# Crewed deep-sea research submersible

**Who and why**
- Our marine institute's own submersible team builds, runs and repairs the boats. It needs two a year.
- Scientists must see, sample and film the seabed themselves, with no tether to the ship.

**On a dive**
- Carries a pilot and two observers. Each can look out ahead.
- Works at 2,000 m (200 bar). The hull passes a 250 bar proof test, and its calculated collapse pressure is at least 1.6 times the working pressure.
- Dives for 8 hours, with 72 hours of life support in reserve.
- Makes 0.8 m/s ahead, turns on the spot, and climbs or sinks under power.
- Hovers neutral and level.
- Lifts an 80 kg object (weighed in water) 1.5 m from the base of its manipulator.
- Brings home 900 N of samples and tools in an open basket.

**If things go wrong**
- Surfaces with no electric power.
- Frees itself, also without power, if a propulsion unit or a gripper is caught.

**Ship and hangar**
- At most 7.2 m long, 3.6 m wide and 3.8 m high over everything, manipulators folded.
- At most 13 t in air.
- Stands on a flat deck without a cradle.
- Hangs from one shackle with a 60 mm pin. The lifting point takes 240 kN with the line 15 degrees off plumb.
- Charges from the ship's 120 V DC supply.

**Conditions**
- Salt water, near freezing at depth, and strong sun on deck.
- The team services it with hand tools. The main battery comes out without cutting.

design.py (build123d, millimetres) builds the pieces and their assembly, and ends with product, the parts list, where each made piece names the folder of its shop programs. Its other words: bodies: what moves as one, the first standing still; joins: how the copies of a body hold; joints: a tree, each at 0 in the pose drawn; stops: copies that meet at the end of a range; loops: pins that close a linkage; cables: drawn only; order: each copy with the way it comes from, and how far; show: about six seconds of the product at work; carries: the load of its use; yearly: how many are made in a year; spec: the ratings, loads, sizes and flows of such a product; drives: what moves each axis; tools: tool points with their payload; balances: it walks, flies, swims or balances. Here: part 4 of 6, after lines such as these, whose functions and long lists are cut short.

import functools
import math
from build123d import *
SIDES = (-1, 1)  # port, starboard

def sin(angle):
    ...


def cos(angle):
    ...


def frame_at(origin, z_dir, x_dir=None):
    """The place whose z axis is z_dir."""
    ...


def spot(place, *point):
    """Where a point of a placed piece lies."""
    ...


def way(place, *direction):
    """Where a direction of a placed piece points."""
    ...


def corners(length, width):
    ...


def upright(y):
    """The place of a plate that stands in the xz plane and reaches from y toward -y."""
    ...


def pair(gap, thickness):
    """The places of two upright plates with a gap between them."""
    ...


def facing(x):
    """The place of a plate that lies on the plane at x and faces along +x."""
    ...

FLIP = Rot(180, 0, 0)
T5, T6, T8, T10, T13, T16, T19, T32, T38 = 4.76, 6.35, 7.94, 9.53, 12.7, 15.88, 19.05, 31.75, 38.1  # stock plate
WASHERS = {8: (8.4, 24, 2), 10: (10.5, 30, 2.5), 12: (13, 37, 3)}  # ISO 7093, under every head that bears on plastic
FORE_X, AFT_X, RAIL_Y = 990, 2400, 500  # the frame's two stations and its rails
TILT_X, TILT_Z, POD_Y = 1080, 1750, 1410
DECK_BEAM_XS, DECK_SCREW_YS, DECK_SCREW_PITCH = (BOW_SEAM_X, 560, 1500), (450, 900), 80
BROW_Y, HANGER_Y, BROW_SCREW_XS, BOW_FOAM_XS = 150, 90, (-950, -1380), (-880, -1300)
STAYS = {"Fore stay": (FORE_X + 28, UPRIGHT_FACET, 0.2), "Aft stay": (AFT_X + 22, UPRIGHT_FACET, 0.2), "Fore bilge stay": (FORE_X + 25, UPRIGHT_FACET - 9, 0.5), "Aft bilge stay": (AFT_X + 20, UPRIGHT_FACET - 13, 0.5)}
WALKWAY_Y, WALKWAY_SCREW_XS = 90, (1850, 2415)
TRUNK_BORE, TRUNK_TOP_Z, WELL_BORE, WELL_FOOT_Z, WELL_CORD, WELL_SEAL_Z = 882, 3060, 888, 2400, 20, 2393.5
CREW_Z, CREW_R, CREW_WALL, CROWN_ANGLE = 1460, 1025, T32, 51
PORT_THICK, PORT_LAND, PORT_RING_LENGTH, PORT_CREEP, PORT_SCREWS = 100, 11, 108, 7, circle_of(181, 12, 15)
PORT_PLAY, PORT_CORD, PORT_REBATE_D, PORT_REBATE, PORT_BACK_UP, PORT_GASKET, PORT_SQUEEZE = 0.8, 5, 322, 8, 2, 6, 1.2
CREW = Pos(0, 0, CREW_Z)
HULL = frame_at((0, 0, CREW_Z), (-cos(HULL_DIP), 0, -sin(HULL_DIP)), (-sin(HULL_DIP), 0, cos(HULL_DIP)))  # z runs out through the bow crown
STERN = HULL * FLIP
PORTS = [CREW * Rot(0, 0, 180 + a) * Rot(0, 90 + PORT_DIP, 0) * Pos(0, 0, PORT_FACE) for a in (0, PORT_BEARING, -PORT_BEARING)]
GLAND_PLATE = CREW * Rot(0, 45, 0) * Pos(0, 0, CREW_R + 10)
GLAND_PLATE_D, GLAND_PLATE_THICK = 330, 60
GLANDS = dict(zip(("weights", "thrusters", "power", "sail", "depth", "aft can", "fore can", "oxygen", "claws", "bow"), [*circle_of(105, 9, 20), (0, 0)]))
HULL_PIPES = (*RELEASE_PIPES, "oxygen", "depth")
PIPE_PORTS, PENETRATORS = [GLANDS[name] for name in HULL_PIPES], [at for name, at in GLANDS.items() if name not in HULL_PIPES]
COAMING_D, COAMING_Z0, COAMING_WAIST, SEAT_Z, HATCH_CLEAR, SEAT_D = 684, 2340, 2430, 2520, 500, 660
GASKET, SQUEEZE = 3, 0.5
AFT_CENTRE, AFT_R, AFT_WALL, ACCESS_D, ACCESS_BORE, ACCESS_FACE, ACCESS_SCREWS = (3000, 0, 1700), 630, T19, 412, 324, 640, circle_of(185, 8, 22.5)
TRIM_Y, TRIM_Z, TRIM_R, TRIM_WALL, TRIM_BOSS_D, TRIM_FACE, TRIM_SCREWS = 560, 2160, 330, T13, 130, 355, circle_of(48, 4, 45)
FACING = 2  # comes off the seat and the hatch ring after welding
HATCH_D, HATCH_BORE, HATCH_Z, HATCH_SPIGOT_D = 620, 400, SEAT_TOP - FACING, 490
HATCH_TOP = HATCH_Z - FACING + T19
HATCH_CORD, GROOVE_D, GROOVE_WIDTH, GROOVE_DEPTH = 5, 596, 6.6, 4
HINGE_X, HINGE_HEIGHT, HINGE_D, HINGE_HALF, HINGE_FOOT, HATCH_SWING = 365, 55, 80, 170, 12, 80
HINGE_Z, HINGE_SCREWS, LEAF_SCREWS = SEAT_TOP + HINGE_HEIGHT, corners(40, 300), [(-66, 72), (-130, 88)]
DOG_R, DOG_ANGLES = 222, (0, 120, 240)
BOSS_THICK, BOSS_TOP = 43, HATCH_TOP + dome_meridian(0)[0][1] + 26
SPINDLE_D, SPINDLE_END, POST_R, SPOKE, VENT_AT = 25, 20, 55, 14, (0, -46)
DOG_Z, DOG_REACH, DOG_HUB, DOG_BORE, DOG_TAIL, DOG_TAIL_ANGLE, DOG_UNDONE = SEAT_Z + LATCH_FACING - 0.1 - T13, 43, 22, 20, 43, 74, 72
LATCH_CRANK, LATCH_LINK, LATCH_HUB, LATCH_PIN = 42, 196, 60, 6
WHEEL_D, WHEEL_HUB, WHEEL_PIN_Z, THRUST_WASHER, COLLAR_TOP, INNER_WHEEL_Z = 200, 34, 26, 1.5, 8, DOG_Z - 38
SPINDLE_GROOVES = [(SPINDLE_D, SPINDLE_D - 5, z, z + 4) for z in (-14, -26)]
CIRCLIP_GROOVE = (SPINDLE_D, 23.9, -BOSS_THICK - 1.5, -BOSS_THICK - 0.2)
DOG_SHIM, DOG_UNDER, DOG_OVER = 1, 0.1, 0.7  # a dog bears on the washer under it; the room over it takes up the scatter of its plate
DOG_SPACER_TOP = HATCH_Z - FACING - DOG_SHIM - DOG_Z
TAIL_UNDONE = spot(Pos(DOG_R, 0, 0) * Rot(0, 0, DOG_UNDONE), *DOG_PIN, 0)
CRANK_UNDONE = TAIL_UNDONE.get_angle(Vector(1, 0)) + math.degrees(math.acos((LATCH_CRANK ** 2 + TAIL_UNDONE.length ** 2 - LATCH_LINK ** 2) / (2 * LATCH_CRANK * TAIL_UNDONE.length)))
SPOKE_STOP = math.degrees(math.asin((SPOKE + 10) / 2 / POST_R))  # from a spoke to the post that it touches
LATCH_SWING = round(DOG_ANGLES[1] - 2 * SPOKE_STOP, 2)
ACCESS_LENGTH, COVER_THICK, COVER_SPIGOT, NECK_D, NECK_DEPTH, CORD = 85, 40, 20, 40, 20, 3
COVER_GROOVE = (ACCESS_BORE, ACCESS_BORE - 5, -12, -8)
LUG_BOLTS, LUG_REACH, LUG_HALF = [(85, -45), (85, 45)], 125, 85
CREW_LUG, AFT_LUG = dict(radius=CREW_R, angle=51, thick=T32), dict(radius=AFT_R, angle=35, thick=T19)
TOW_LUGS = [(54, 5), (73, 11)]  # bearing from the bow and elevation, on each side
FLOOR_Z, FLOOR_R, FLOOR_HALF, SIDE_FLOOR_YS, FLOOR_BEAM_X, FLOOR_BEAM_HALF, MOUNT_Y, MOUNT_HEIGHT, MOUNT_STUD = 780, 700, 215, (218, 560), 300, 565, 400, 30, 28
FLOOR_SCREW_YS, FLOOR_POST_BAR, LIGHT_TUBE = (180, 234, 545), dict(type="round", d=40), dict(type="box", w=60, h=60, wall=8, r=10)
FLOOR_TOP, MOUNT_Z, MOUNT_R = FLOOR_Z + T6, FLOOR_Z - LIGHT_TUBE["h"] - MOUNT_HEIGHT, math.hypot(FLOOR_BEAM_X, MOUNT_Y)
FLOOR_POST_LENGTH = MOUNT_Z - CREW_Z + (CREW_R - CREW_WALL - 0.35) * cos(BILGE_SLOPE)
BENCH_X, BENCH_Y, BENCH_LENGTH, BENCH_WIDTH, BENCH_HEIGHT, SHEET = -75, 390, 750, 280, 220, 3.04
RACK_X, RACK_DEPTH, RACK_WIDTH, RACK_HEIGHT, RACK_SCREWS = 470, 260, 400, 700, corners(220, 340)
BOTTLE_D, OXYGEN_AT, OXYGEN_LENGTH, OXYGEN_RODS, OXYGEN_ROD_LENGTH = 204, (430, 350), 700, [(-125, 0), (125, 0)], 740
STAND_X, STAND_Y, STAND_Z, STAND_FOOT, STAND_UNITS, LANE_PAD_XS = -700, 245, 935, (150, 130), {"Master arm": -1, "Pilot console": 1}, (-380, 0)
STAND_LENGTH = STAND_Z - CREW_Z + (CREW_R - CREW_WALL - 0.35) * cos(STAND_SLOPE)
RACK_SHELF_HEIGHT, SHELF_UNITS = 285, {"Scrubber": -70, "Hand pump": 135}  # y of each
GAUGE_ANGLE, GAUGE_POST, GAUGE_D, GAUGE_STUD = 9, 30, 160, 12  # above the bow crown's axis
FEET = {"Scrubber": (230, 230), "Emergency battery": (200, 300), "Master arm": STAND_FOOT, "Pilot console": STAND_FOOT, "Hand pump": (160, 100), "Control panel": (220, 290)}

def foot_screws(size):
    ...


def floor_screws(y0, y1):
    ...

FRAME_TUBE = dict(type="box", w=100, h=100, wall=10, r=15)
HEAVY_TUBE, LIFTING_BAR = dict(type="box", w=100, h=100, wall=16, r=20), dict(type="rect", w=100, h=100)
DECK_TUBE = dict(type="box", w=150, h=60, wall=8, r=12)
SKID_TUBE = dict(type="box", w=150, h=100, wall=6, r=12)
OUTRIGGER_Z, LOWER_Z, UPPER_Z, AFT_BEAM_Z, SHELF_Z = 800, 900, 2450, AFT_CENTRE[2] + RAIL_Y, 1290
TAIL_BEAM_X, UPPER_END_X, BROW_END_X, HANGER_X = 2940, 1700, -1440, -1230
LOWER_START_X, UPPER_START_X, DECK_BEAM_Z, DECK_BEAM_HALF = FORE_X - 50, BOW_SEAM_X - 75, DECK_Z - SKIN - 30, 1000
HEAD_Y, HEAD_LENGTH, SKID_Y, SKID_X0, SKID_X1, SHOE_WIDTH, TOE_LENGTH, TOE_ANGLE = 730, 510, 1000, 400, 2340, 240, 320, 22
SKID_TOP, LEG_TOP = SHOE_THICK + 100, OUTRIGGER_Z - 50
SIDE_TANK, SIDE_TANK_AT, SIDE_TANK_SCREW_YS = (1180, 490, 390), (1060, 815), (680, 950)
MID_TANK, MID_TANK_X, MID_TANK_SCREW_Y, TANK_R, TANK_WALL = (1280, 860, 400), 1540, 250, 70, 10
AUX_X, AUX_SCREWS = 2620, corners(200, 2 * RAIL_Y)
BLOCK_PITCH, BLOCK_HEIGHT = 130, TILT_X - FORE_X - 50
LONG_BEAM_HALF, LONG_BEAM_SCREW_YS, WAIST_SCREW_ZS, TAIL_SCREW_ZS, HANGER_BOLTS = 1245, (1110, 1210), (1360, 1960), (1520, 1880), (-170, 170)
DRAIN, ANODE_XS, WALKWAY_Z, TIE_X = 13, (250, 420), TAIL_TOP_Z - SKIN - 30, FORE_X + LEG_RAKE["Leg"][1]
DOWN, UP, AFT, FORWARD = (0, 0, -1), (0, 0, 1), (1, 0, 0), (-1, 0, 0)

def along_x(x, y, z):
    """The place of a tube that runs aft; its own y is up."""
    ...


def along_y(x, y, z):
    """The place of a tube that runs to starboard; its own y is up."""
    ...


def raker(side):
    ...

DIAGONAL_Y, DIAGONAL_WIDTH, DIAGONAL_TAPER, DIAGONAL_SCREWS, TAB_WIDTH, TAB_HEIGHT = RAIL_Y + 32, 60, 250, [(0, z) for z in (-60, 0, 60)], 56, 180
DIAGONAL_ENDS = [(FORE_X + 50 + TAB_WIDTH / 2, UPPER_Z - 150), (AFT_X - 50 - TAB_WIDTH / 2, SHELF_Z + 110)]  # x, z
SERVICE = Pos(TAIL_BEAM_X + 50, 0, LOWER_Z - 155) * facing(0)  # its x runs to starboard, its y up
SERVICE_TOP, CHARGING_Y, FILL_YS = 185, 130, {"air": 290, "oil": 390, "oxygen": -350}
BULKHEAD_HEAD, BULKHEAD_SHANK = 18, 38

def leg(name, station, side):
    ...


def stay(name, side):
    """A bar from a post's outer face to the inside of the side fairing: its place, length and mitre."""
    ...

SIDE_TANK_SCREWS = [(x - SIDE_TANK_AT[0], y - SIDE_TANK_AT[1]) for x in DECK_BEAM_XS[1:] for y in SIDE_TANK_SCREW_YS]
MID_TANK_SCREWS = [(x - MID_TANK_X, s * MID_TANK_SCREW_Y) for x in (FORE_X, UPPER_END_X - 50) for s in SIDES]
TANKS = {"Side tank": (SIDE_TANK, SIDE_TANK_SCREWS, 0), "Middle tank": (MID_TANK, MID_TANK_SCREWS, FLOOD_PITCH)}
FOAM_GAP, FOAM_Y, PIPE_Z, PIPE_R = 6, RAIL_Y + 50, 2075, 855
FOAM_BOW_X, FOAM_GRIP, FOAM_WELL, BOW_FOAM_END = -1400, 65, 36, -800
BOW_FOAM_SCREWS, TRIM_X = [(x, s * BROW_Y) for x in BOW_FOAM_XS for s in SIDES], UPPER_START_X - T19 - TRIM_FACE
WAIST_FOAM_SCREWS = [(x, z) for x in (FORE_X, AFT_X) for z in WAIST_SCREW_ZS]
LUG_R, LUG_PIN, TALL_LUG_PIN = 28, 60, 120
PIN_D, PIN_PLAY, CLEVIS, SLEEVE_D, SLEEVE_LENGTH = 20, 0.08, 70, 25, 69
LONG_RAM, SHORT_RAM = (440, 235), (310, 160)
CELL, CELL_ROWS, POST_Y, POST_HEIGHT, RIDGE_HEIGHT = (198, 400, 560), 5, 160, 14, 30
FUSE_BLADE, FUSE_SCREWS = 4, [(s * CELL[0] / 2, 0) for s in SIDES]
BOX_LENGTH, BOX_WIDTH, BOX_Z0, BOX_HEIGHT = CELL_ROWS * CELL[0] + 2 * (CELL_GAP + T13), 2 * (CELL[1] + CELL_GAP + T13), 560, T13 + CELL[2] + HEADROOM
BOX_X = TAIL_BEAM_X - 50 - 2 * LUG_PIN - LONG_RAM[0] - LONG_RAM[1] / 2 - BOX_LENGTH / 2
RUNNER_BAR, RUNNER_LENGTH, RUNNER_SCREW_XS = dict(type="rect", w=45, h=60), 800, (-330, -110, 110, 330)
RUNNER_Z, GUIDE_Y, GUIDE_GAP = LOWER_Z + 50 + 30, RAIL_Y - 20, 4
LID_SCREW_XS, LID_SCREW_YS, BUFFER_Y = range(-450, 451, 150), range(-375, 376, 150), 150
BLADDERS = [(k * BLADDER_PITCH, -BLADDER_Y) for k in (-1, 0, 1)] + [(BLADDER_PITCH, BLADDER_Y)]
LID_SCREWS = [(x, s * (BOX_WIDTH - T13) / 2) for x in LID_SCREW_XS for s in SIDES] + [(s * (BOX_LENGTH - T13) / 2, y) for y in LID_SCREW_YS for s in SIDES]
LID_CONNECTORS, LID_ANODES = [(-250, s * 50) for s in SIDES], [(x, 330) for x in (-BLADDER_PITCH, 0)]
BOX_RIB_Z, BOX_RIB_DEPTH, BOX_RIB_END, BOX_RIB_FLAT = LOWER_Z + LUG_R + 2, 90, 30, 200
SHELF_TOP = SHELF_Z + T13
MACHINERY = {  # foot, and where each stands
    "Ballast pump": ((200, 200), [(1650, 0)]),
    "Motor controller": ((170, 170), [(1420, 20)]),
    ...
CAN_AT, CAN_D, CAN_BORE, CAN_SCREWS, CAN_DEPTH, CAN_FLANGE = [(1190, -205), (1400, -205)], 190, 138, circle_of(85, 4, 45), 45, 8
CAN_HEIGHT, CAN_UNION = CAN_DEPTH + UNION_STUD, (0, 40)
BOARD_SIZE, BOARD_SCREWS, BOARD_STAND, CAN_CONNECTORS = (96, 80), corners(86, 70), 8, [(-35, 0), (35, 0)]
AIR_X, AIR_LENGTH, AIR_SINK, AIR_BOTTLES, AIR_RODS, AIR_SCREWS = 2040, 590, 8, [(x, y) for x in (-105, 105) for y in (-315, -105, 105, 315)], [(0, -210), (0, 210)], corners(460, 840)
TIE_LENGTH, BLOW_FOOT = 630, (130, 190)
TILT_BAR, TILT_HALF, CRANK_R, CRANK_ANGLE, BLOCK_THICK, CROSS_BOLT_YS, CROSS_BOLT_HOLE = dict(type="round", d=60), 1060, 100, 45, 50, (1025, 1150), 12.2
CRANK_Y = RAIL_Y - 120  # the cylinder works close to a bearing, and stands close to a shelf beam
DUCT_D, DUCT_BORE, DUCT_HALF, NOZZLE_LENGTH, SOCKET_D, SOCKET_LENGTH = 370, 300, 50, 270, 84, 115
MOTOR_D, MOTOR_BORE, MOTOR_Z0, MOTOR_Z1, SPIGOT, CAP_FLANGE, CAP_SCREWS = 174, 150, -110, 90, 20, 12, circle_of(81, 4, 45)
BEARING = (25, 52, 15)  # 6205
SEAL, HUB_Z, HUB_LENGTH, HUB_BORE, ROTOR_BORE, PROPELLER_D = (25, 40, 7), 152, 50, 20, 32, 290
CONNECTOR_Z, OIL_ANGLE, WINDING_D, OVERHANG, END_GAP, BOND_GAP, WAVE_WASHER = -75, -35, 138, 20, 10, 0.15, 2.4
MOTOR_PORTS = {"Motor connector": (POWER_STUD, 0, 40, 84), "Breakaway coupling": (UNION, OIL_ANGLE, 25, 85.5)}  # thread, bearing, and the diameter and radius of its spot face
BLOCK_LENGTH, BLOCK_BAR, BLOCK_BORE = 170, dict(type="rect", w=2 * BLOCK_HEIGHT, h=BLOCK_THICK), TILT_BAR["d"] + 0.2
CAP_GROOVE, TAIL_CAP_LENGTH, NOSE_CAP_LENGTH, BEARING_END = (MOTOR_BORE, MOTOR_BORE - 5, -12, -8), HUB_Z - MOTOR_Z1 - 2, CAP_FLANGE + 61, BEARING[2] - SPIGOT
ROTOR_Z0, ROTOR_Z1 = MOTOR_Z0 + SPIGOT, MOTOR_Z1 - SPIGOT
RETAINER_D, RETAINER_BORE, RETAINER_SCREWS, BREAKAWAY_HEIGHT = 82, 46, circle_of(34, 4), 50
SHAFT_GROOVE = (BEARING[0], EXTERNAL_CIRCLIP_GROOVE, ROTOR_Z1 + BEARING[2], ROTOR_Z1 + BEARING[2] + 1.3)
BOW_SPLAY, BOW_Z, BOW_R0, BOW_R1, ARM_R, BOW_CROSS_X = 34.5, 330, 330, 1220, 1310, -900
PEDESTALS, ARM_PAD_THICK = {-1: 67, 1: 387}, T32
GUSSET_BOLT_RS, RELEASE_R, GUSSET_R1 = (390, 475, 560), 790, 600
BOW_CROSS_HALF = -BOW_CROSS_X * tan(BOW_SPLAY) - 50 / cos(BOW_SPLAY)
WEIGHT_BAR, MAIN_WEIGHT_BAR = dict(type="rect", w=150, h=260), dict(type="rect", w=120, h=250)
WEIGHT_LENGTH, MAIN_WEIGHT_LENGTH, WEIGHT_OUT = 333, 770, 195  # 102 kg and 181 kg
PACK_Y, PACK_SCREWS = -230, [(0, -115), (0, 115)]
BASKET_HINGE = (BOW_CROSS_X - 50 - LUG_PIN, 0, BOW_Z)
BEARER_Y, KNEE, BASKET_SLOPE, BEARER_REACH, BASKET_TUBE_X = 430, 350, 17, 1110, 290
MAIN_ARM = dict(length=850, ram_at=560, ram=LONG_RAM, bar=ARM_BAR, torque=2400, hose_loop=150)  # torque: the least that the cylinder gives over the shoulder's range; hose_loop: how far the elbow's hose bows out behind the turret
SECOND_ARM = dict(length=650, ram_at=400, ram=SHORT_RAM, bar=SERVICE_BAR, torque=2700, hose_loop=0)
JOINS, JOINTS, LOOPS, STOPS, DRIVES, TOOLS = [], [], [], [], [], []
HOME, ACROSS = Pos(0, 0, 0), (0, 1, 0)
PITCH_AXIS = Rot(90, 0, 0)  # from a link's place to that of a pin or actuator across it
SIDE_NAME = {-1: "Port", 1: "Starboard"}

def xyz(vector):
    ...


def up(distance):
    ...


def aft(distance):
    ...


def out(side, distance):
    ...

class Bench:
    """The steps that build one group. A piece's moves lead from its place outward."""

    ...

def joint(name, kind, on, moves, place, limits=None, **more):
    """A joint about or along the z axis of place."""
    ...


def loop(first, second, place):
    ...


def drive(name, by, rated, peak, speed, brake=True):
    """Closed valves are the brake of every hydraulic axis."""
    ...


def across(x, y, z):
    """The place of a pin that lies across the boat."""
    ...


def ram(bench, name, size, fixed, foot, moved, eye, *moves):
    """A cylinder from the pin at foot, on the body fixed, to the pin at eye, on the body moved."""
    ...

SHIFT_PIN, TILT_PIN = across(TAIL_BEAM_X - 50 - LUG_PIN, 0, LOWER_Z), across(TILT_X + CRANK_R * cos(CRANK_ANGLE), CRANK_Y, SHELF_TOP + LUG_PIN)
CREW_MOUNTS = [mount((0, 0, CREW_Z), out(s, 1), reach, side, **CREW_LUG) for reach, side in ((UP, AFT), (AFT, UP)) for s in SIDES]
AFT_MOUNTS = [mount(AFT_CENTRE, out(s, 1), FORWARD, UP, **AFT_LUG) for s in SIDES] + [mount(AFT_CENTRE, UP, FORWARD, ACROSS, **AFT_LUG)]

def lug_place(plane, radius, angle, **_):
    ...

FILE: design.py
def build_frame():
    frame = Bench("frame weldment")
    outriggers = frame.put_all("Outrigger", [along_y(x, 50 - HEAD_Y, OUTRIGGER_Z) for x in (FORE_X, AFT_X)])
    rails = frame.put_all("Lower rail", [along_x(LOWER_START_X, s * RAIL_Y, LOWER_Z) for s in SIDES], up(200), weld=outriggers)
    tail_beam = frame.put("Cross beam", along_y(TAIL_BEAM_X, 50 - RAIL_Y, LOWER_Z), up(200), weld=rails)
    frame.clevis("Steel lug", SHIFT_PIN, AFT, tail_beam, [aft(-20), up(200)])
    fore_posts, aft_posts, shelf_beams, uppers, skids = [], [], [], [], []
    for s, rail in zip(SIDES, rails):
        posts = [frame.put(name, frame_at((x, s * RAIL_Y, LOWER_Z + 50), UP, (0, -1, 0)), out(s, 400), weld=rail) for name, x in (("Fore post", FORE_X), ("Aft post", AFT_X))]
        frame.put("Battery guide", along_x(FORE_X + 50, s * GUIDE_Y, RUNNER_Z + 60 + GUIDE_GAP), out(s, 400), weld=posts)
        shelf_beams.append(frame.put("Shelf beam", along_x(FORE_X + 50, s * RAIL_Y, SHELF_Z - 30), out(s, 400), weld=posts))
        fore_posts.append(posts[0])
        aft_posts.append(posts[1])
    shelf = frame.put("Shelf", Pos(0, 0, SHELF_Z), up(1300), weld=shelf_beams)
    frame.clevis("Steel lug", TILT_PIN, DOWN, shelf, [up(1300)])
    for s, fore, after, tabs in zip(SIDES, fore_posts, aft_posts, pair(2 * (DIAGONAL_Y - T19), T19)):
        frame.put("Raker", raker(s)[0], out(s, 400), weld=[fore, after])
        for end, post in zip(DIAGONAL_ENDS, (fore, after)):
            frame.put("Diagonal tab", tabs * Pos(*end), out(s, 400), weld=post)
        uppers.append(frame.put("Upper rail", along_x(UPPER_START_X, s * RAIL_Y, UPPER_Z), up(200), weld=fore))
    aft_beam = frame.put("Aft beam", along_y(AFT_X, -RAIL_Y - 50, AFT_BEAM_Z), up(500), weld=aft_posts)
    top_beams = [frame.put(name, along_y(x, 50 - RAIL_Y, UPPER_Z), up(200), weld=uppers) for name, x in (("Lifting beam", FORE_X), ("Cross beam", UPPER_END_X - 50))]
    top = Pos(FORE_X, 0, UPPER_Z + 50)
    eye = frame.put("Lifting eye", top * upright(T38 / 2), up(200), weld=top_beams[0])
    frame.put_all("Eye rib", [top * Rot(0, 0, s * 90) * Pos(T38 / 2, 0, 0) * place for s in SIDES for place in pair(40, T19)], up(400), weld=[top_beams[0], eye])
    for s in SIDES:
        post = frame.put("Walkway post", Pos(AFT_X, s * WALKWAY_Y, AFT_BEAM_Z + 50), up(200), weld=aft_beam)
        frame.put("Walkway beam", along_x(UPPER_END_X, s * WALKWAY_Y, WALKWAY_Z), up(200), weld=[top_beams[1], post])
    frame.put("Service panel", SERVICE, aft(200), weld=tail_beam)
    frame.put("Oxygen panel", SERVICE * Pos(FILL_YS["oxygen"], 0, 0), aft(200), weld=tail_beam)
    deck_beams = frame.put_all("Deck beam", [along_y(x, -DECK_BEAM_HALF, DECK_BEAM_Z) for x in DECK_BEAM_XS[::2]], up(400), weld=uppers)
    frame.put("Long deck beam", along_y(DECK_BEAM_XS[1], -LONG_BEAM_HALF, DECK_BEAM_Z), up(400), weld=uppers)
    frame.put_all("Brow beam", [along_x(BROW_END_X, s * BROW_Y, DECK_BEAM_Z) for s in SIDES], up(400), weld=deck_beams[0])
    for s, upper in zip(SIDES, uppers):
        frame.put("Trim bracket", Pos(UPPER_START_X - T19 / 2, s * TRIM_Y, TRIM_Z) * Rot(0, 0, 90 - s * 90) * facing(-T19 / 2), aft(-1000), weld=upper)
    for (place, _), tube, s in zip(CREW_MOUNTS, uppers + fore_posts, SIDES * 2):
        seat, r = frame.put("Crew cleat", place, out(s, 700), weld=tube), HEAVY_TUBE["r"]
        face, hand = (frame_at((0, 0, CREW_Z), AFT, UP), -s) if tube in uppers else (CREW, s)
        corner = face * Pos(FORE_X - 50 + r, hand * (RAIL_Y + 50 - r), CREW_LUG["thick"]) * Rot(0, 0, hand * (180 - CREW_LUG["angle"]))
        frame.put("Cleat rib", corner * Pos(r, 0, 0) * upright(T19 / 2), way(corner, 400, 0, 0), weld=[seat, tube])
    for (place, _), tube in zip(AFT_MOUNTS, aft_posts + [aft_beam]):
        frame.put("Aft cleat", place, aft(800), weld=tube)
    for s, fore, after in zip(SIDES, fore_posts, aft_posts):
        for name in STAYS:
            frame.put(name, stay(name, s)[0], out(s, 700), weld=fore if name.startswith("Fore") else after)
        heads = [frame.put("Leg head", along_x(x - 50, s * HEAD_Y, OUTRIGGER_Z), out(s, 500), weld=beam) for x, beam in zip((FORE_X, AFT_X), outriggers)]
        legs = [frame.put("Leg brace", leg("Leg brace", FORE_X, s)[0], up(-200), weld=heads[0])]
        for x, head in zip((FORE_X, AFT_X), heads):
            tubes = [frame.put(name, leg(name, x, s)[0], out(s, 500), weld=head) for name in ("Leg", "Leg strut")]
            normal = Vector(AFT).cross(Vector(0, s * (HEAD_Y - SKID_Y), LEG_TOP - SKID_TOP))
            frame.put("Leg web", frame_at((x, s * SKID_Y, SKID_TOP), normal, AFT) * Pos(0, 0, -T10 / 2), normal.normalized() * -s * 500, weld=tubes)
            legs += tubes
        skids.append(frame.put("Skid", along_x(SKID_X0, s * SKID_Y, SKID_TOP - 50), up(-200), weld=legs))
    frame.put("Skid tie", along_y(TIE_X, SKID_TUBE["w"] / 2 - SKID_Y, SKID_TOP - 50), up(-200), weld=skids)
    for s, skid in zip(SIDES, skids):
        frame.put("Skid shoe", Pos(SKID_X0 - 20, s * SKID_Y, 0), up(-300), weld=skid)
    return frame


CHARGING_SOCKETS = {name: SERVICE * Pos(CHARGING_Y + x, y, T13) for name, (x, y) in zip(("plus", "minus"), CAN_CONNECTORS)}
CHARGING_CAN = SERVICE * Pos(CHARGING_Y, 0, SQUEEZE - GASKET) * Rot(0, 180, 0)
FILLS = {name: SERVICE * Pos(y, 0, T13) * Rot(0, 0, -90) for name, y in FILL_YS.items()}


def fit_frame_fittings(boat):
    boat.put_all("Anode", [Pos(station - 50 + x, s * HEAD_Y, OUTRIGGER_Z + 50) for station in (FORE_X, AFT_X) for x in ANODE_XS for s in SIDES], up(50))
    boat.put_all("Power connector", CHARGING_SOCKETS.values(), aft(100))
    boat.put("Can gasket", CHARGING_CAN * Pos(0, 0, SQUEEZE - GASKET), aft(-150))
    boat.put("Charging can", CHARGING_CAN, aft(-150))
    boat.screws("M8x20", CHARGING_CAN * Pos(0, 0, CAN_FLANGE), CAN_SCREWS, aft(-100))
    boat.put_all("Cable gland", [CHARGING_CAN * Pos(x, y, CAN_HEIGHT) for x, y in CAN_CONNECTORS], aft(-100))
    boat.put("Union", CHARGING_CAN * Pos(*CAN_UNION, CAN_HEIGHT), aft(-100))
    for place, inlet in zip(FILLS.values(), ("Stop valve", "Oil coupling", "Oxygen valve")):
        boat.put("Bulkhead fitting", place, aft(100))
        boat.put("Nut M24", place * Pos(0, 0, -T13) * FLIP, aft(-150))
        boat.put("Union", place * Pos(0, 0, -BULKHEAD_SHANK) * FLIP, aft(-150))
        boat.put(inlet, place * Pos(0, 0, BULKHEAD_HEAD), aft(100))


# ---------------------------------------------------------------- the spheres; full-penetration, low-hydrogen butt welds with preheat
HATCH_PIN, HATCH_GLAND = across(HINGE_X, 0, HINGE_Z), Pos(0, 0, BOSS_TOP) * Rot(0, 0, CRANK_UNDONE + SPOKE_STOP)
OXYGEN_FEET = {s: Pos(OXYGEN_AT[0], s * OXYGEN_AT[1], FLOOR_TOP) * Rot(0, 0, -s * 40) for s in SIDES}
HULL_VALVES = {name: GLAND_PLATE * frame_at((*GLANDS[name], -GLAND_PLATE_THICK), DOWN, (*GLANDS[name], 0)) for name in HULL_PIPES}
GAUGE_FOOT = HULL * Rot(0, GAUGE_ANGLE, 0) * Pos(0, 0, CREW_R - CREW_WALL - 0.21) * FLIP
GAUGE = GAUGE_FOOT * Pos(0, 0, GAUGE_POST)
CABIN_UNITS = {"Emergency battery": Pos(RACK_X, 0, FLOOR_TOP + T6), "Control panel": Pos(RACK_X, 0, FLOOR_TOP + RACK_HEIGHT),
               **{name: Pos(RACK_X, y, FLOOR_TOP + RACK_SHELF_HEIGHT + T6) for name, y in SHELF_UNITS.items()},
               **{name: Pos(STAND_X, s * STAND_Y, STAND_Z + T6) for name, s in STAND_UNITS.items()}}


def bow_line(side):
    """Its x runs out along a bow beam, its y is up."""
    along = Vector(-cos(BOW_SPLAY), side * sin(BOW_SPLAY), 0)
    return frame_at((0, 0, BOW_Z), along.cross(Vector(UP)), along)


def via_hatch(place, *moves):
    """The way out of the cabin: these moves, then to the middle and up."""
    at = sum((Vector(m) for m in moves), place.position)
    return [*moves, *([(-at.X, -at.Y, 0)] if math.hypot(at.X, at.Y) > 1 else []), up(HATCH_Z + 200 - at.Z)]


def build_crew_sphere():
    hull = Bench("crew sphere")
    bottom = hull.put("Petal", HULL * Rot(0, 0, 180))
    posts = [Pos(x, y, MOUNT_Z - FLOOR_POST_LENGTH) * Rot(0, 0, math.degrees(math.atan2(y, x))) for x, y in corners(2 * FLOOR_BEAM_X, 2 * MOUNT_Y)]
    hull.put_all("Floor post", posts, up(1500), weld=bottom)
    flanks = [hull.put("Petal", HULL * Rot(0, 0, a), way(HULL * Rot(0, 0, a), 900, 0, 0), weld=bottom) for a in (90, 270)]
    top = hull.put("Hatch petal", HULL, way(HULL, 900, 0, 0), weld=flanks)
    crown = Bench("bow crown")
    bow = crown.put("Bow crown", HULL, weld=[bottom, *flanks, top])
    crown.put("Gauge post", GAUGE_FOOT, aft(600), weld=bow)
    for y in (-STAND_Y, STAND_Y):
        post = crown.put("Stand post", Pos(STAND_X, y, STAND_Z - STAND_LENGTH) * Rot(0, 0, math.degrees(math.atan2(y, STAND_X))), up(100), aft(600), weld=bow)
        crown.put("Stand plate", Pos(STAND_X, y, STAND_Z), up(50), aft(600), weld=post)
    hull.take(crown, way(HULL, 0, 0, 900))
    stern = hull.put("Stern crown", STERN, way(STERN, 0, 0, 900), weld=[bottom, *flanks, top])
    for port in PORTS:
        hull.put("Port ring", port, way(port, 0, 0, 500), weld=bow)
    hull.put("Gland plate", GLAND_PLATE, way(GLAND_PLATE, 0, 0, 500), weld=stern)
    coaming = hull.put("Coaming", Pos(0, 0, COAMING_WAIST), up(300), weld=top)
    hull.put("Hatch seat", Pos(0, 0, SEAT_Z), up(200), weld=coaming)
    for (_, plane), shell in zip(CREW_MOUNTS, (top, top, stern, stern)):
        place = lug_place(plane, **CREW_LUG)
        hull.put("Crew lug", place, way(place, 500, 0, 0), weld=shell)
    for s, flank in zip(SIDES, flanks[::-1]):
        for bearing, elevation in TOW_LUGS:
            place = CREW * Rot(0, 0, 180 - s * bearing) * Rot(0, -elevation, 0) * Pos(CREW_R, 0, 0) * upright(T19 / 2)
            hull.put("Tow lug", place, way(place, 500, 0, 0), weld=flank)
        hull.put("Gusset", Pos(0, 0, CREW_Z - BOW_Z) * bow_line(s) * Pos(0, 0, 50 if s > 0 else -50 - T19), up(-600), weld=bottom)
    for port in PORTS:
        for name, z in (("Viewport", 0), ("Back-up ring", -PORT_REBATE), ("Port seal", (PORT_BACK_UP - PORT_REBATE) / 2), ("Port gasket", 0), ("Port retainer", PORT_GASKET - PORT_SQUEEZE)):
            hull.put(name, port * Pos(0, 0, z), way(port, 0, 0, 500))
        hull.screws("M8x35", port * Pos(0, 0, PORT_GASKET - PORT_SQUEEZE + T13), PORT_SCREWS)
    for name, points in (("Penetrator", PENETRATORS), ("Union", PIPE_PORTS[:-1]), ("Sea inlet", [GLANDS["depth"]])):
        hull.put_all(name, [GLAND_PLATE * Pos(x, y, 0) for x, y in points], way(GLAND_PLATE, 0, 0, 500))
    nuts = GLAND_PLATE * Pos(0, 0, -GLAND_PLATE_THICK)
    hull.put_all("Nut M24", [nuts * Pos(x, y, 0) * FLIP for x, y in PENETRATORS], *via_hatch(nuts, way(nuts, 0, 0, -200)))
    hull.put_all("Stop valve", HULL_VALVES.values(), *via_hatch(nuts, way(nuts, 0, 0, -200)))
    hull.put("Trunk seal", Pos(0, 0, WELL_SEAL_Z), up(600), glue=top)
    fit_floor(hull)
    fit_cabin(hull)
    return hull


def stood_up(at, axis):
    return {"at": list(at), "axis": list(axis), "angle": 90}


def fit_floor(hull):
    """Beams and boards come down through the hatch on end, and are then laid flat."""
    for x, y in corners(2 * FLOOR_BEAM_X, 2 * MOUNT_Y):
        hull.put("Rubber mount", Pos(x, y, MOUNT_Z), *via_hatch(Pos(x, y, MOUNT_Z), up(400)))
    for x in (-FLOOR_BEAM_X, FLOOR_BEAM_X):
        hull.put("Floor beam", along_y(x, -FLOOR_BEAM_HALF, FLOOR_Z - LIGHT_TUBE["h"] / 2), stood_up((x, -FLOOR_BEAM_HALF, FLOOR_Z), AFT), (-x, FLOOR_BEAM_HALF, 0), up(2000))
        for s in SIDES:
            head = Pos(x, s * MOUNT_Y, MOUNT_Z + MOUNT_HEIGHT + LIGHT_TUBE["wall"])
            hull.screws("M10x16", head, [(0, 0)], *via_hatch(head, up(400)))
    turn, screws = stood_up((-520, 0, 960), out(-1, 1)), floor_screws(-FLOOR_R, FLOOR_R)
    for s in SIDES:
        side = Bench(f"{SIDE_NAME[s].lower()} floor")
        board = side.put("Side floor", Pos(0, 0, FLOOR_Z) * Rot(0, 0, 90 - s * 90))
        side.put("Bench", Pos(BENCH_X, s * BENCH_Y, FLOOR_TOP), up(100), weld=board)
        side.put("Bottle foot", OXYGEN_FEET[s], up(100), weld=board)
        hull.take(side, turn, (450, -s * BENCH_Y, 0), up(2000))
    hull.put("Cabin floor", Pos(0, 0, FLOOR_Z), turn, aft(340), up(2000))
    for x, y in screws:
        hull.put("Button screw M8x16", Pos(x, y, FLOOR_TOP), *via_hatch(Pos(x, y, FLOOR_TOP), up(400)))


def fit_cabin(hull):
    rack, foot = Bench("rack"), Pos(RACK_X, 0, FLOOR_TOP)
    base = rack.put("Rack foot", foot)
    uprights = rack.put_all("Rack side", [foot * Pos(0, 0, T6) * p for p in pair(RACK_WIDTH - 2 * T6, T6)], up(100), weld=base)
    rack.put("Rack shelf", foot * Pos(0, 0, RACK_SHELF_HEIGHT), aft(-300), weld=uprights)
    rack.put("Rack top", foot * Pos(0, 0, RACK_HEIGHT - T6), up(100), weld=uprights)
    hull.take(rack, *via_hatch(foot, up(30)))
    hull.screws("M6x12", foot * Pos(0, 0, T6), RACK_SCREWS, *via_hatch(foot, up(200)))
    for at in OXYGEN_FEET.values():
        seat = at * Pos(0, 0, T19 - AIR_SINK)
        neck = seat * Pos(0, 0, OXYGEN_LENGTH)
        hull.put("Long tie rod", at * Pos(*OXYGEN_RODS[1], OXYGEN_ROD_LENGTH + 1), *via_hatch(at * Pos(*OXYGEN_RODS[1], 0), up(260), aft(-400)))
        hull.put("Oxygen bottle", seat, *via_hatch(at, up(255), aft(-300)))
        hull.put("Long tie rod", at * Pos(*OXYGEN_RODS[0], OXYGEN_ROD_LENGTH + 1), *via_hatch(at * Pos(*OXYGEN_RODS[0], 0), up(260), aft(-200)))
        hull.put("Neck plate", neck, *via_hatch(neck, up(90)))
        hull.put_all("Lock nut M12", [neck * Pos(x, y, T10) for x, y in OXYGEN_RODS], *via_hatch(neck, up(90)))
    hull.put("Depth gauge", GAUGE, *via_hatch(GAUGE, way(GAUGE, 0, 0, 100)))
    for name, at in CABIN_UNITS.items():
        hull.put(name, at, *via_hatch(at, up(120 if name in STAND_UNITS else 30)))
        hull.screws("M6x16", at * Pos(0, 0, 10), foot_screws(FEET[name]), *via_hatch(at * Pos(0, 0, 36), up(220 if name == "Emergency battery" else 330)))
    for x in LANE_PAD_XS:
        hull.put("Cushion", Pos(x, 0, FLOOR_TOP), *via_hatch(Pos(x, 0, FLOOR_TOP), up(800)), glue="Cabin floor-1")
    for k, s in enumerate(SIDES):
        for x in (-BENCH_LENGTH / 4, BENCH_LENGTH / 4):
            at = Pos(BENCH_X + x, s * BENCH_Y, FLOOR_TOP + BENCH_HEIGHT)
            hull.put("Cushion", at, *via_hatch(at, up(800)), glue=f"Bench-{k + 1}")

def fit_hatch(boat):
    hatch, hinge = Bench("hatch", "hatch"), Pos(HINGE_X, 0, HINGE_Z)
    rim = hatch.put("Hatch ring", Pos(0, 0, HATCH_Z - FACING))
    dome = hatch.put("Hatch dome", Pos(0, 0, HATCH_TOP), up(200), weld=rim)
    boss = hatch.put("Hatch boss", HATCH_GLAND, up(200), weld=dome)
    hatch.put("Hatch arm", hinge * upright(T19 / 2), up(300), weld=[rim, dome])
    hatch.put("Hatch seal", Pos(0, 0, HATCH_Z + GROOVE_DEPTH - HATCH_CORD / 2), up(-100))
    hatch.put("Equalising valve", HATCH_GLAND * Pos(*VENT_AT, -BOSS_THICK) * FLIP, up(-300))
    halves = [boat.copy("Hatch hinge base", hinge), boat.copy("Hatch hinge leaf", hinge, "hatch")]
    joint("hatch", "hinge", "frame", "hatch", HATCH_PIN, (0, HATCH_SWING), holds_by=halves)
    STOPS.extend([{"joint": "hatch", "at": 0, "between": [rim, "Hatch seat-1"]}, {"joint": "hatch", "at": HATCH_SWING, "between": halves[::-1]}])
    fit_latch(hatch, boss)
    boat.take(hatch, up(600))
    boat.step(halves, [up(600)])
    boat.screws("M12x30", hinge * Pos(0, 0, HINGE_FOOT - HINGE_HEIGHT), HINGE_SCREWS, up(200))
    boat.screws("M12x40", hinge * upright(-T19 / 2), LEAF_SCREWS, body="hatch")


def fit_latch(hatch, boss):
    """Undone; the wheels turn clockwise from above to lock it."""
    spindle, crank = Bench("hatch spindle", "hatch wheel"), Rot(0, 0, CRANK_UNDONE)
    shaft = spindle.put("Hatch spindle", Pos(0, 0, BOSS_TOP) * crank)
    spindle.put("Thrust washer", HATCH_GLAND, up(-350), body="hatch")
    seals = [spindle.put("Spindle seal", HATCH_GLAND * Pos(0, 0, (z0 + z1) / 2), up(-350)) for *_, z0, z1 in SPINDLE_GROOVES]
    hatch.take(spindle, up(350))
    hatch.put("Circlip", HATCH_GLAND * Pos(0, 0, CIRCLIP_GROOVE[2] + 0.05), up(-300), body=spindle.body, snap=shaft)

    def pinned(name, place, z, length, *moves):
        hub, pin = hatch.put(name, place, *moves, body=spindle.body), place * Pos(0, 0, z) * PITCH_AXIS
        hatch.put(f"Dowel {LATCH_PIN}x{length}", pin * Pos(0, 0, -length / 2), way(pin, 0, 0, length + 10), *moves, body=spindle.body, press=hub)
        return hub
    pinned("Latch crank", Pos(0, 0, DOG_Z) * crank, T13 / 2, LATCH_HUB, up(-150))
    for k, angle in enumerate(DOG_ANGLES):
        dog, link, arm = f"dog {k + 1}", f"dog link {k + 1}", Pos(0, 0, DOG_Z) * Rot(0, 0, angle)
        pivot, root, end = arm * Pos(DOG_R, 0, 0) * Rot(0, 0, DOG_UNDONE), arm * crank * Pos(LATCH_CRANK, 0, 0), arm * Pos(TAIL_UNDONE)
        hatch.put("Dog shim", pivot * Pos(0, 0, DOG_SPACER_TOP), up(-100))
        hatch.put("Dog spacer", pivot, up(-100))
        hatch.put("Hatch dog", pivot, up(-100), body=dog)
        hatch.put("Washer M12", pivot * Pos(0, 0, -DOG_UNDER) * FLIP, up(-100))
        hatch.screws("M12x45", pivot * Pos(0, 0, -DOG_UNDER - WASHERS[12][2]) * FLIP, [(0, 0)])
        hatch.put("Latch link", frame_at(root.position, UP, end.position - root.position) * Pos(0, 0, -T10 - 0.2), up(-100), body=link)
        for place, body in ((root, spindle.body), (end, dog)):
            hatch.put("Link screw", place * FLIP, up(-100), body=body)
        joint(dog, "hinge", "hatch", dog, pivot)
        joint(link, "hinge", spindle.body, link, root)
        loop(link, dog, end)
    pinned("Handwheel", Pos(0, 0, INNER_WHEEL_Z) * crank * FLIP, WHEEL_PIN_Z, 40, up(-100))
    wheel = pinned("Handwheel", Pos(0, 0, BOSS_TOP + COLLAR_TOP) * crank, WHEEL_PIN_Z, 40, up(100))
    post = hatch.put("Stop post", HATCH_GLAND * Pos(POST_R, 0, 0), up(100))
    joint("hatch latch", "hinge", "hatch", spindle.body, HATCH_GLAND, (-LATCH_SWING, 0), holds_by=[seals[0], boss])
    STOPS.extend({"joint": "hatch latch", "at": end, "between": [wheel, post]} for end in (-LATCH_SWING, 0))


def build_sphere(name, centre, half, boss, face):
    """Two hemispheres on an axis that runs aft, each with a welded ring at its pole."""
    sphere, ends = Bench(name), [frame_at(centre, (e, 0, 0), ACROSS) for e in SIDES]
    first = sphere.put(half, ends[0])
    for end, shell in zip(ends, (first, sphere.put(half, ends[1], aft(200), weld=first))):
        sphere.put(boss, end * Pos(0, 0, face), way(end, 0, 0, 200), weld=shell)
    return sphere, [end * Pos(0, 0, face) for end in ends]


def build_aft_sphere():
    sphere, faces = build_sphere("aft sphere", AFT_CENTRE, "Aft hemisphere", "Access ring", ACCESS_FACE)
    for _, plane in AFT_MOUNTS:
        place = lug_place(plane, **AFT_LUG)
        sphere.put("Aft lug", place, way(place, 400, 0, 0), weld="Aft hemisphere-1")
    for k, face in enumerate(faces):
        cover = Bench(f"access cover {k + 1}")
        lid = cover.put("Access cover", face)
        cover.put("Cover seal", face * Pos(0, 0, sum(COVER_GROOVE[2:]) / 2), way(face, 0, 0, -50))
        if k:
            cover.put("Buffer", face * Pos(0, 0, NECK_DEPTH - COVER_SPIGOT), way(face, 0, 0, -50), glue=lid)
        else:
            cover.put("Reserve oxygen", frame_at(AFT_CENTRE, AFT, ACROSS), aft(100))
        cover.put("Plug" if k else "Stop valve", face * Pos(0, 0, COVER_THICK), way(face, 0, 0, 50))
        sphere.take(cover, way(face, 0, 0, 100 if k else 1400))
        sphere.screws("M12x60", face * Pos(0, 0, COVER_THICK), ACCESS_SCREWS)
    return sphere


def bolt_lugs(boat, mounts, size, screw):
    for place, plane in mounts:
        top = place if way(place, 0, 0, 1).dot(place.position - plane.position) > 0 else plane
        boat.bolts(screw, lug_place(top, **size) * Pos(0, 0, size["thick"]), LUG_BOLTS, 2 * size["thick"])


def fit_trim_spheres(boat):
    for s in SIDES:
        sphere, faces = build_sphere(f"{SIDE_NAME[s].lower()} trim sphere", (TRIM_X, s * TRIM_Y, TRIM_Z), "Trim hemisphere", "Trim boss", TRIM_FACE)
        for name, face in zip(("Plug", "Union"), faces):
            sphere.put(name, face, way(face, 0, 0, 50))
        boat.take(sphere, aft(-1200))
        boat.screws("M12x40", faces[1] * Pos(0, 0, T19), TRIM_SCREWS)


# ---------------------------------------------------------------- batteries, machinery and tanks
BOX, CELL_XS = Pos(BOX_X, 0, BOX_Z0), [(row - (CELL_ROWS - 1) / 2) * CELL[0] for row in range(CELL_ROWS)]
LID = BOX * Pos(0, 0, BOX_HEIGHT + GASKET - SQUEEZE + T13)


def fit_batteries(boat):
    box, eye = Bench("battery box", "battery"), across(BOX_X + BOX_LENGTH / 2 + LUG_PIN, 0, LOWER_Z)
    floor = box.put("Box floor", BOX)
    sides = box.put_all("Box side", [BOX * Pos(0, 0, T13) * p for p in pair(BOX_WIDTH - 2 * T13, T13)], up(100), weld=floor)
    ends = box.put_all("Box end", [BOX * Pos(0, 0, T13) * Rot(0, 0, 90) * p for p in pair(BOX_LENGTH - 2 * T13, T13)], up(700), weld=[floor, *sides])
    pads = [Pos(BOX_X, 0, RUNNER_Z) * p for p in pair(BOX_WIDTH, T19)]
    for s, place, side in zip(SIDES, pads, sides):
        box.put("Runner pad", place, out(s, 100), weld=side)
    box.clevis("Alloy lug", eye, FORWARD, ends[0])
    box.put("Box rib", Pos(BOX_X + BOX_LENGTH / 2, 0, BOX_RIB_Z), aft(200), weld=ends[0])
    for place in [BOX * Pos(x, s * CELL[1] / 2, T13) for s in SIDES for x in CELL_XS]:
        box.put("Monobloc", place, up(700))
    for turn, half in ((0, BOX_WIDTH), (90, BOX_LENGTH), (180, BOX_WIDTH), (270, BOX_LENGTH)):
        box.put("Packer", BOX * Pos(0, 0, T13 + CELL[2] - 20) * Rot(0, 0, turn) * upright(half / 2 - T13), up(300), glue=(sides[1], ends[1], sides[0], ends[0])[turn // 90])
    fuse = BOX * Pos(sum(CELL_XS[:2]) / 2, -CELL[1] / 2 - POST_Y, T13 + CELL[2] + POST_HEIGHT)
    box.put("Main fuse", fuse, up(100))
    box.screws("M10x16", fuse * Pos(0, 0, FUSE_BLADE), FUSE_SCREWS)
    liner = Bench("lid gasket", "battery")
    gasket = liner.put("Box gasket", BOX * Pos(0, 0, BOX_HEIGHT))
    liner.put_all("Cell buffer", [BOX * Pos(x, s * BUFFER_Y, BOX_HEIGHT) * FLIP for s in SIDES for x in CELL_XS], up(-50), glue=gasket)
    box.take(liner, up(100))
    box.put("Box lid", LID * Pos(0, 0, -T13), up(100))
    box.screws("M6x25", LID, LID_SCREWS)
    for name, points in (("Power connector", LID_CONNECTORS), ("Anode", LID_ANODES), ("Bladder", BLADDERS)):
        box.put_all(name, [LID * Pos(x, y, 0) for x, y in points], up(60))
    boat.take(box, up(-1400))
    for s, place in zip(SIDES, pair(BOX_WIDTH + 2 * T19, T5)):
        boat.put("Runner liner", Pos(BOX_X, 0, RUNNER_Z) * place, up(200), out(s, 700), body="battery")
        y = s * (BOX_WIDTH / 2 + T19 + T5 + RUNNER_BAR["w"] / 2)
        boat.put("Runner", along_x(BOX_X - RUNNER_LENGTH / 2, y, RUNNER_Z), out(s, 700), body="battery")
        face = frame_at((BOX_X, y + s * RUNNER_BAR["w"] / 2, RUNNER_Z), out(s, 1), AFT)
        boat.put_all("Washer M12", [face * Pos(x, 0, 0) for x in RUNNER_SCREW_XS], out(s, 100), body="battery")
        boat.screws("M12x70", face * Pos(0, 0, WASHERS[12][2]), [(x, 0) for x in RUNNER_SCREW_XS], body="battery")
    cylinder = ram(boat, "shift", LONG_RAM, "frame", SHIFT_PIN, "battery", eye, {"at": xyz(eye.position), "axis": xyz(ACROSS), "angle": -10}, aft(60), up(150), aft(1500))
    joint("battery shift", "slide", "frame", "battery", frame_at((BOX_X, 0, RUNNER_Z), AFT), (-LONG_RAM[1] / 2, LONG_RAM[1] / 2))
    STOPS.extend({"joint": "battery shift", "at": e * LONG_RAM[1] / 2, "between": cylinder} for e in SIDES)
    drive("battery shift", cylinder, 17000, 21000, 20)
    hanger = Pos(AUX_X, 0, LOWER_Z - 50)
    boat.put("Auxiliary battery", hanger, up(-900))
    boat.screws("M10x25", hanger * Pos(0, 0, -12) * FLIP, AUX_SCREWS)


CLAMP_TOP = Pos(AIR_X, 0, SHELF_TOP + T13 - AIR_SINK + AIR_LENGTH + T10)
MID_TANK_TOP = Pos(MID_TANK_X, 0, UPPER_Z - 50)
SIDE_TANK_TOPS = {s: Pos(SIDE_TANK_AT[0], s * SIDE_TANK_AT[1], DECK_BEAM_Z - 30) for s in SIDES}


def build_tank(group, name, top):
    """The valve's nut goes in through the flood hole straight beneath it."""
    tank, (size, screws, valve) = Bench(group), TANKS[name]
    tank.put(name, top)
    tank.put_all("Tank insert", [top * Pos(x, y, 0) for x, y in screws], up(50))
    tank.put("Vent valve", top * Pos(valve, 0, 0), up(50))
    tank.put("Nut M20", top * Pos(valve, 0, -TANK_WALL) * FLIP, up(-size[2] - 20))
    return tank


def fit_middle_tank(boat):
    boat.take(build_tank("middle tank", "Middle tank", MID_TANK_TOP), up(-330), aft(2500))
    boat.screws("M10x120", MID_TANK_TOP * Pos(0, 0, LIFTING_BAR["h"]), MID_TANK_SCREWS[:2])
    boat.beam_screws(FRAME_TUBE, MID_TANK_TOP, MID_TANK_SCREWS[2:])


def fit_diagonals(boat):
    for s, place in zip(SIDES, pair(2 * DIAGONAL_Y, T13)):
        boat.put("Diagonal", place, out(s, 600))
        for x, z in DIAGONAL_ENDS:
            boat.screws("M16x30", frame_at((x, s * (DIAGONAL_Y + T13), z), out(s, 1), AFT), DIAGONAL_SCREWS)


def fit_side_tanks(boat):
    for s, top in SIDE_TANK_TOPS.items():
        boat.take(build_tank(f"{SIDE_NAME[s].lower()} tank", "Side tank", top), out(s, 900))
        boat.screws("M10x25", top * Pos(0, 0, DECK_TUBE["wall"]), SIDE_TANK_SCREWS[:2], up(400))
        boat.beam_screws(DECK_TUBE, top, SIDE_TANK_SCREWS[2:])


def fit_machinery(boat):
    for name, (size, centres) in MACHINERY.items():
        for x, y in centres:
            at, aside = Pos(x, y, SHELF_TOP), out(-1 if y <= 0 or x < TILT_PIN.position.X else 1, 1800)
            boat.put(name, at, up(25), aside)
            boat.screws("M10x20", at * Pos(0, 0, 10), foot_screws(size), up(490 if x > TILT_X + 250 else 270), aside)
    for k, (x, y) in enumerate(CAN_AT):
        can, base = Bench(f"driver can {k + 1}"), Pos(x, y, SHELF_TOP)
        can.put("Can base", base)
        can.put_all("Board spacer", [base * Pos(u, v, T13) for u, v in BOARD_SCREWS], up(30))
        can.put("Valve driver", base * Pos(0, 0, T13 + BOARD_STAND), up(30))
        can.screws("M3x16", base * Pos(0, 0, T13 + BOARD_STAND + 1.6), BOARD_SCREWS)
        can.put("Can gasket", base * Pos(0, 0, T13), up(60))
        cover = base * Pos(0, 0, T13 + GASKET - SQUEEZE)
        can.put("Can cover", cover, up(80))
        can.put_all("Wet connector", [cover * Pos(u, v, CAN_HEIGHT) for u, v in CAN_CONNECTORS], up(40))
        can.put("Union", cover * Pos(*CAN_UNION, CAN_HEIGHT), up(40))
        boat.take(can, up(220), out(-1, 1500))
        boat.screws("M8x35", cover * Pos(0, 0, CAN_FLANGE), CAN_SCREWS, up(220), out(-1, 1500))
    rack, tray = Bench("air bank"), Pos(AIR_X, 0, SHELF_TOP)
    rack.put("Bottle tray", tray)
    rack.put_all("Tie rod", [tray * Pos(x, y, TIE_LENGTH + 1) for x, y in AIR_RODS], up(50))
    rack.put_all("Air bottle", [tray * Pos(x, y, T13 - AIR_SINK) for x, y in AIR_BOTTLES], up(700))
    rack.put("Bottle clamp", CLAMP_TOP * Pos(0, 0, -T10), up(100))
    rack.put_all("Lock nut M12", [CLAMP_TOP * Pos(x, y, 0) for x, y in AIR_RODS], up(100))
    rack.put("Blow valve", CLAMP_TOP, up(100))
    rack.screws("M8x20", CLAMP_TOP * Pos(0, 0, 10), foot_screws(BLOW_FOOT), up(50))
    boat.take(rack, up(10), out(1, 1800))
    boat.screws("M10x25", tray * Pos(0, 0, T13), AIR_SCREWS)


def fit_foam(boat):
    boat.put("Bow foam", HOME, aft(-1200))
    boat.screws("M10x25", Pos(0, 0, DECK_BEAM_Z - 30 + LIGHT_TUBE["wall"]), BOW_FOAM_SCREWS, up(400))
    for s, name in SIDE_NAME.items():
        boat.put(f"{name} tail foam", HOME, out(s, 1000))
        boat.screws("M10x30", frame_at((AFT_X + 50 - FRAME_TUBE["wall"], s * RAIL_Y, 0), FORWARD, UP), [(z, 0) for z in TAIL_SCREW_ZS], aft(-100), up(60), out(s, 600))
        boat.put(f"{name} waist foam", HOME, out(s, 700))
        seats = [frame_at((x, s * (FOAM_Y + FOAM_GRIP), z), out(s, 1)) for x, z in WAIST_FOAM_SCREWS]
        boat.put_all("Washer M10", seats, out(s, 600))
        boat.put_all("Screw M10x80", [seat * Pos(0, 0, WASHERS[10][2]) for seat in seats], out(s, 600))


# ---------------------------------------------------------------- thrusters
TILT = across(TILT_X, 0, TILT_Z)
PODS = {s: frame_at((TILT_X, s * POD_Y, TILT_Z), AFT, out(s, -1)) for s in SIDES}
RELEASES = {s: frame_at((TILT_X, s * TILT_HALF, TILT_Z), out(s, 1), FORWARD) for s in SIDES}


def fit_tilt_shaft(boat):
    tilt = Bench("tilt shaft", "tilt")
    shaft = tilt.put("Tilt shaft", along_y(TILT_X, -TILT_HALF, TILT_Z))
    for s, place in zip(SIDES, pair(CLEVIS, T13)):
        tilt.put("Crank", Pos(TILT_X, CRANK_Y, TILT_Z) * Rot(0, -CRANK_ANGLE, 0) * place, out(s, 1500), weld=shaft)
    for s, place in zip(SIDES, pair(2 * (RAIL_Y - T10) - BLOCK_THICK - 0.6, T10)):
        tilt.put("Shaft collar", Pos(TILT_X, 0, TILT_Z) * place, out(s, 900), weld=shaft)
    for s in SIDES:
        tilt.put("Bearing block", Pos(TILT_X, s * RAIL_Y, TILT_Z - BLOCK_LENGTH / 2), out(s, 900), body="frame")
    boat.take(tilt, aft(20), out(1, 2500))
    for s in SIDES:
        boat.screws("M12x100", frame_at((TILT_X + BLOCK_HEIGHT, s * RAIL_Y, TILT_Z), AFT, UP), [(e * BLOCK_PITCH / 2, 0) for e in SIDES])
    eye = across(TILT_X + CRANK_R * cos(CRANK_ANGLE), CRANK_Y, TILT_Z + CRANK_R * sin(CRANK_ANGLE))
    cylinder = ram(boat, "tilt", SHORT_RAM, "frame", TILT_PIN, "tilt", eye, aft(150), out(1, 1500))
    joint("thruster tilt", "hinge", "frame", "tilt", TILT, (0, 2 * CRANK_ANGLE))
    drive("thruster tilt", cylinder, 1200, 1500, 15)


def fit_thruster(boat, side):
    name, pod = SIDE_NAME[side].lower(), PODS[side]
    unit, spinner, tail, nose = Bench(f"{name} thruster", "tilt"), Bench(f"{name} rotor", f"{name} propeller"), Bench(f"{name} tail cap", "tilt"), Bench(f"{name} nose cap", "tilt")
    housing = unit.put("Motor housing", pod)
    vanes = unit.put_all("Vane", [pod * Rot(0, 0, a) * upright(T10 / 2) for a in range(45, 360, 90)], aft(200), weld=housing)
    duct = unit.put("Duct ring", pod, aft(300), weld=vanes)
    unit.put("Nozzle", pod * Pos(0, 0, DUCT_HALF), aft(200), weld=duct)
    socket = pod * frame_at((DUCT_D / 2, 0, 0), AFT, DOWN)
    unit.put("Shaft socket", socket, out(side, -100), weld=duct)
    stator = unit.put("Stator", pod, aft(-300), glue=housing)
    for fitting, (_, angle, _, seat) in MOTOR_PORTS.items():
        place = pod * Rot(0, 0, angle) * frame_at((seat, 0, CONNECTOR_Z), AFT)
        unit.put(fitting, place, way(place, 0, 0, 300))
    caps = pod * Pos(0, 0, MOTOR_Z0) * FLIP, pod * Pos(0, 0, MOTOR_Z1)
    for bench, cap, place in ((nose, "Nose cap", caps[0]), (tail, "Tail cap", caps[1])):
        label = bench.put(cap, place)
        bench.put("Cap seal", place * Pos(0, 0, sum(CAP_GROOVE[2:]) / 2), way(place, 0, 0, -50))
    nose.put("Wave washer", caps[0] * Pos(0, 0, BEARING_END), aft(50))
    nose.put("Nose anode", caps[0] * Pos(0, 0, NOSE_CAP_LENGTH), aft(-50))
    tail.put("Shaft seal", caps[1] * Pos(0, 0, TAIL_CAP_LENGTH - SEAL[2]), aft(50), press=label)
    shaft = spinner.put("Motor shaft", pod)
    bearings = [[spinner.copy("Bearing inner ring", pod * Pos(0, 0, z), press=shaft), spinner.copy("Bearing outer ring", pod * Pos(0, 0, z), "tilt")] for z in (ROTOR_Z0 - BEARING[2], ROTOR_Z1)]
    spinner.step(bearings[1], [aft(200)])
    spinner.put("Circlip", pod * Pos(0, 0, SHAFT_GROOVE[2] + 0.05), aft(200), snap=shaft)
    spinner.take(tail, aft(200))
    retainer = caps[1] * Pos(0, 0, -SPIGOT) * FLIP
    spinner.put("Bearing retainer", retainer, aft(-250), body="tilt")
    spinner.screws("M5x20", retainer * Pos(0, 0, T5), RETAINER_SCREWS, body="tilt")
    rotor = spinner.put("Rotor", pod, aft(-250), press=shaft)
    spinner.step(bearings[0], [aft(-200)])
    propeller = spinner.put("Propeller", pod, aft(150))
    cross = pod * frame_at((0, 0, HUB_Z + HUB_LENGTH / 2), (1, 1, 0))
    spinner.put("Drive pin", cross * Pos(0, 0, -30), way(cross, 0, 0, 250), press=propeller)
    unit.take(spinner, aft(500))
    unit.take(nose, aft(-100))
    for place in caps:
        unit.screws("M5x20", place * Pos(0, 0, CAP_FLANGE), CAP_SCREWS)
    boat.put("Thruster release", RELEASES[side], out(side, 300), body="tilt")
    boat.take(unit, out(side, 300))
    for y in CROSS_BOLT_YS:
        head = Pos(TILT_X, side * y, TILT_Z + SOCKET_D / 2)
        boat.screws("M12x100", head, [(0, 0)], body="tilt")
        boat.put("Lock nut M12", head * Pos(0, 0, -SOCKET_D) * FLIP, up(-100), body="tilt")
    joint(f"{name} propeller", "hinge", "tilt", f"{name} propeller", pod)
    drive(f"{name} propeller", (stator, rotor), 30, 60, 7200, brake=False)


# ---------------------------------------------------------------- bow frame, basket and weights
BASKET_PIN = across(*BASKET_HINGE)
BASKET = Pos(BASKET_HINGE) * Rot(0, 0, 180)
LIFT_PIN = across(BOW_CROSS_X, 0, BOW_Z + 50 + TALL_LUG_PIN)
PACK = Pos(BOW_CROSS_X, PACK_Y, BOW_Z + 50)
ALTIMETER = Pos(BOW_CROSS_X, PACK_Y, BOW_Z - 50) * FLIP
FORWARD_RELEASES = {s: Pos(spot(bow_line(s), RELEASE_R, 150, s * WEIGHT_OUT)) for s in SIDES}
ARM_PADS = {s: Pos(spot(bow_line(s), ARM_R, 50 + PEDESTALS[s], 0)) * Rot(0, 0, 180 - s * BOW_SPLAY) for s in SIDES}


def fit_bow_frame(boat):
    bow = Bench("bow frame")
    beams = bow.put_all("Bow beam", [bow_line(s) * frame_at((BOW_R0, 0, 0), AFT, DOWN) for s in SIDES])
    cross = bow.put("Bow cross beam", along_y(BOW_CROSS_X, -BOW_CROSS_HALF, BOW_Z), up(200), weld=beams)
    for s, beam in zip(SIDES, beams):
        under = bow.put(f"{SIDE_NAME[s]} pedestal", ARM_PADS[s] * Pos(BOW_R1 - 50 - ARM_R, 0, -PEDESTALS[s]), up(100), weld=beam)
        bow.put("Arm pad", ARM_PADS[s], up(500), weld=under)
        bow.put("Weight arm", bow_line(s) * frame_at((RELEASE_R, 100, -s * 50), up(s), out(-1, 1)), up(200), weld=beam)
        bow.clevis("Steel lug", Pos(0, s * BEARER_Y, 0) * BASKET_PIN, AFT, cross)
    bow.clevis("Tall lug", LIFT_PIN, DOWN, cross, [up(500)])
    bow.put("Valve pack", PACK, up(500))
    bow.screws("M10x20", PACK * Pos(0, 0, 10), PACK_SCREWS)
    bow.put("Altimeter", ALTIMETER, up(-100))
    fit_basket(bow)
    fit_arm(bow, "second", 1, SECOND_ARM, 35, 8, 55, dict(azimuth=(-90, 10), shoulder=(-13, 52), elbow=(0, 150), pitch=(-145, 35)), 70, 20)
    fit_arm(bow, "main", -1, MAIN_ARM, 0, 90, 0, dict(azimuth=(-120, 120), shoulder=(-120, 0), elbow=(0, 270), pitch=(-90, 90), yaw=(-90, 90)), 110, -60)
    boat.take(bow, (-300, 0, -600), aft(-1500))
    for s in SIDES:
        outboard = bow_line(s) * (HOME if s > 0 else Rot(180, 0, 0))
        boat.bolts("M20x140", outboard * Pos(0, 0, 50 + T19), [(r, 0) for r in GUSSET_BOLT_RS], 100 + T19)
        weight = bow_line(s) * frame_at((RELEASE_R - WEIGHT_LENGTH / 2, 50 - WEIGHT_BAR["w"] / 2, s * WEIGHT_OUT), AFT, out(-1, 1))
        boat.put("Forward weight", weight, up(-600))
        boat.put("Release", FORWARD_RELEASES[s], up(140), way(bow_line(s), 0, 0, s * 600))


def fit_main_weight(boat):
    boat.put("Main weight", along_y(FORE_X, -MAIN_WEIGHT_LENGTH / 2, OUTRIGGER_Z - 50 - MAIN_WEIGHT_BAR["h"] / 2), up(-800))
    boat.put("Release", Pos(FORE_X, 0, OUTRIGGER_Z + 50), up(140), aft(-2500))
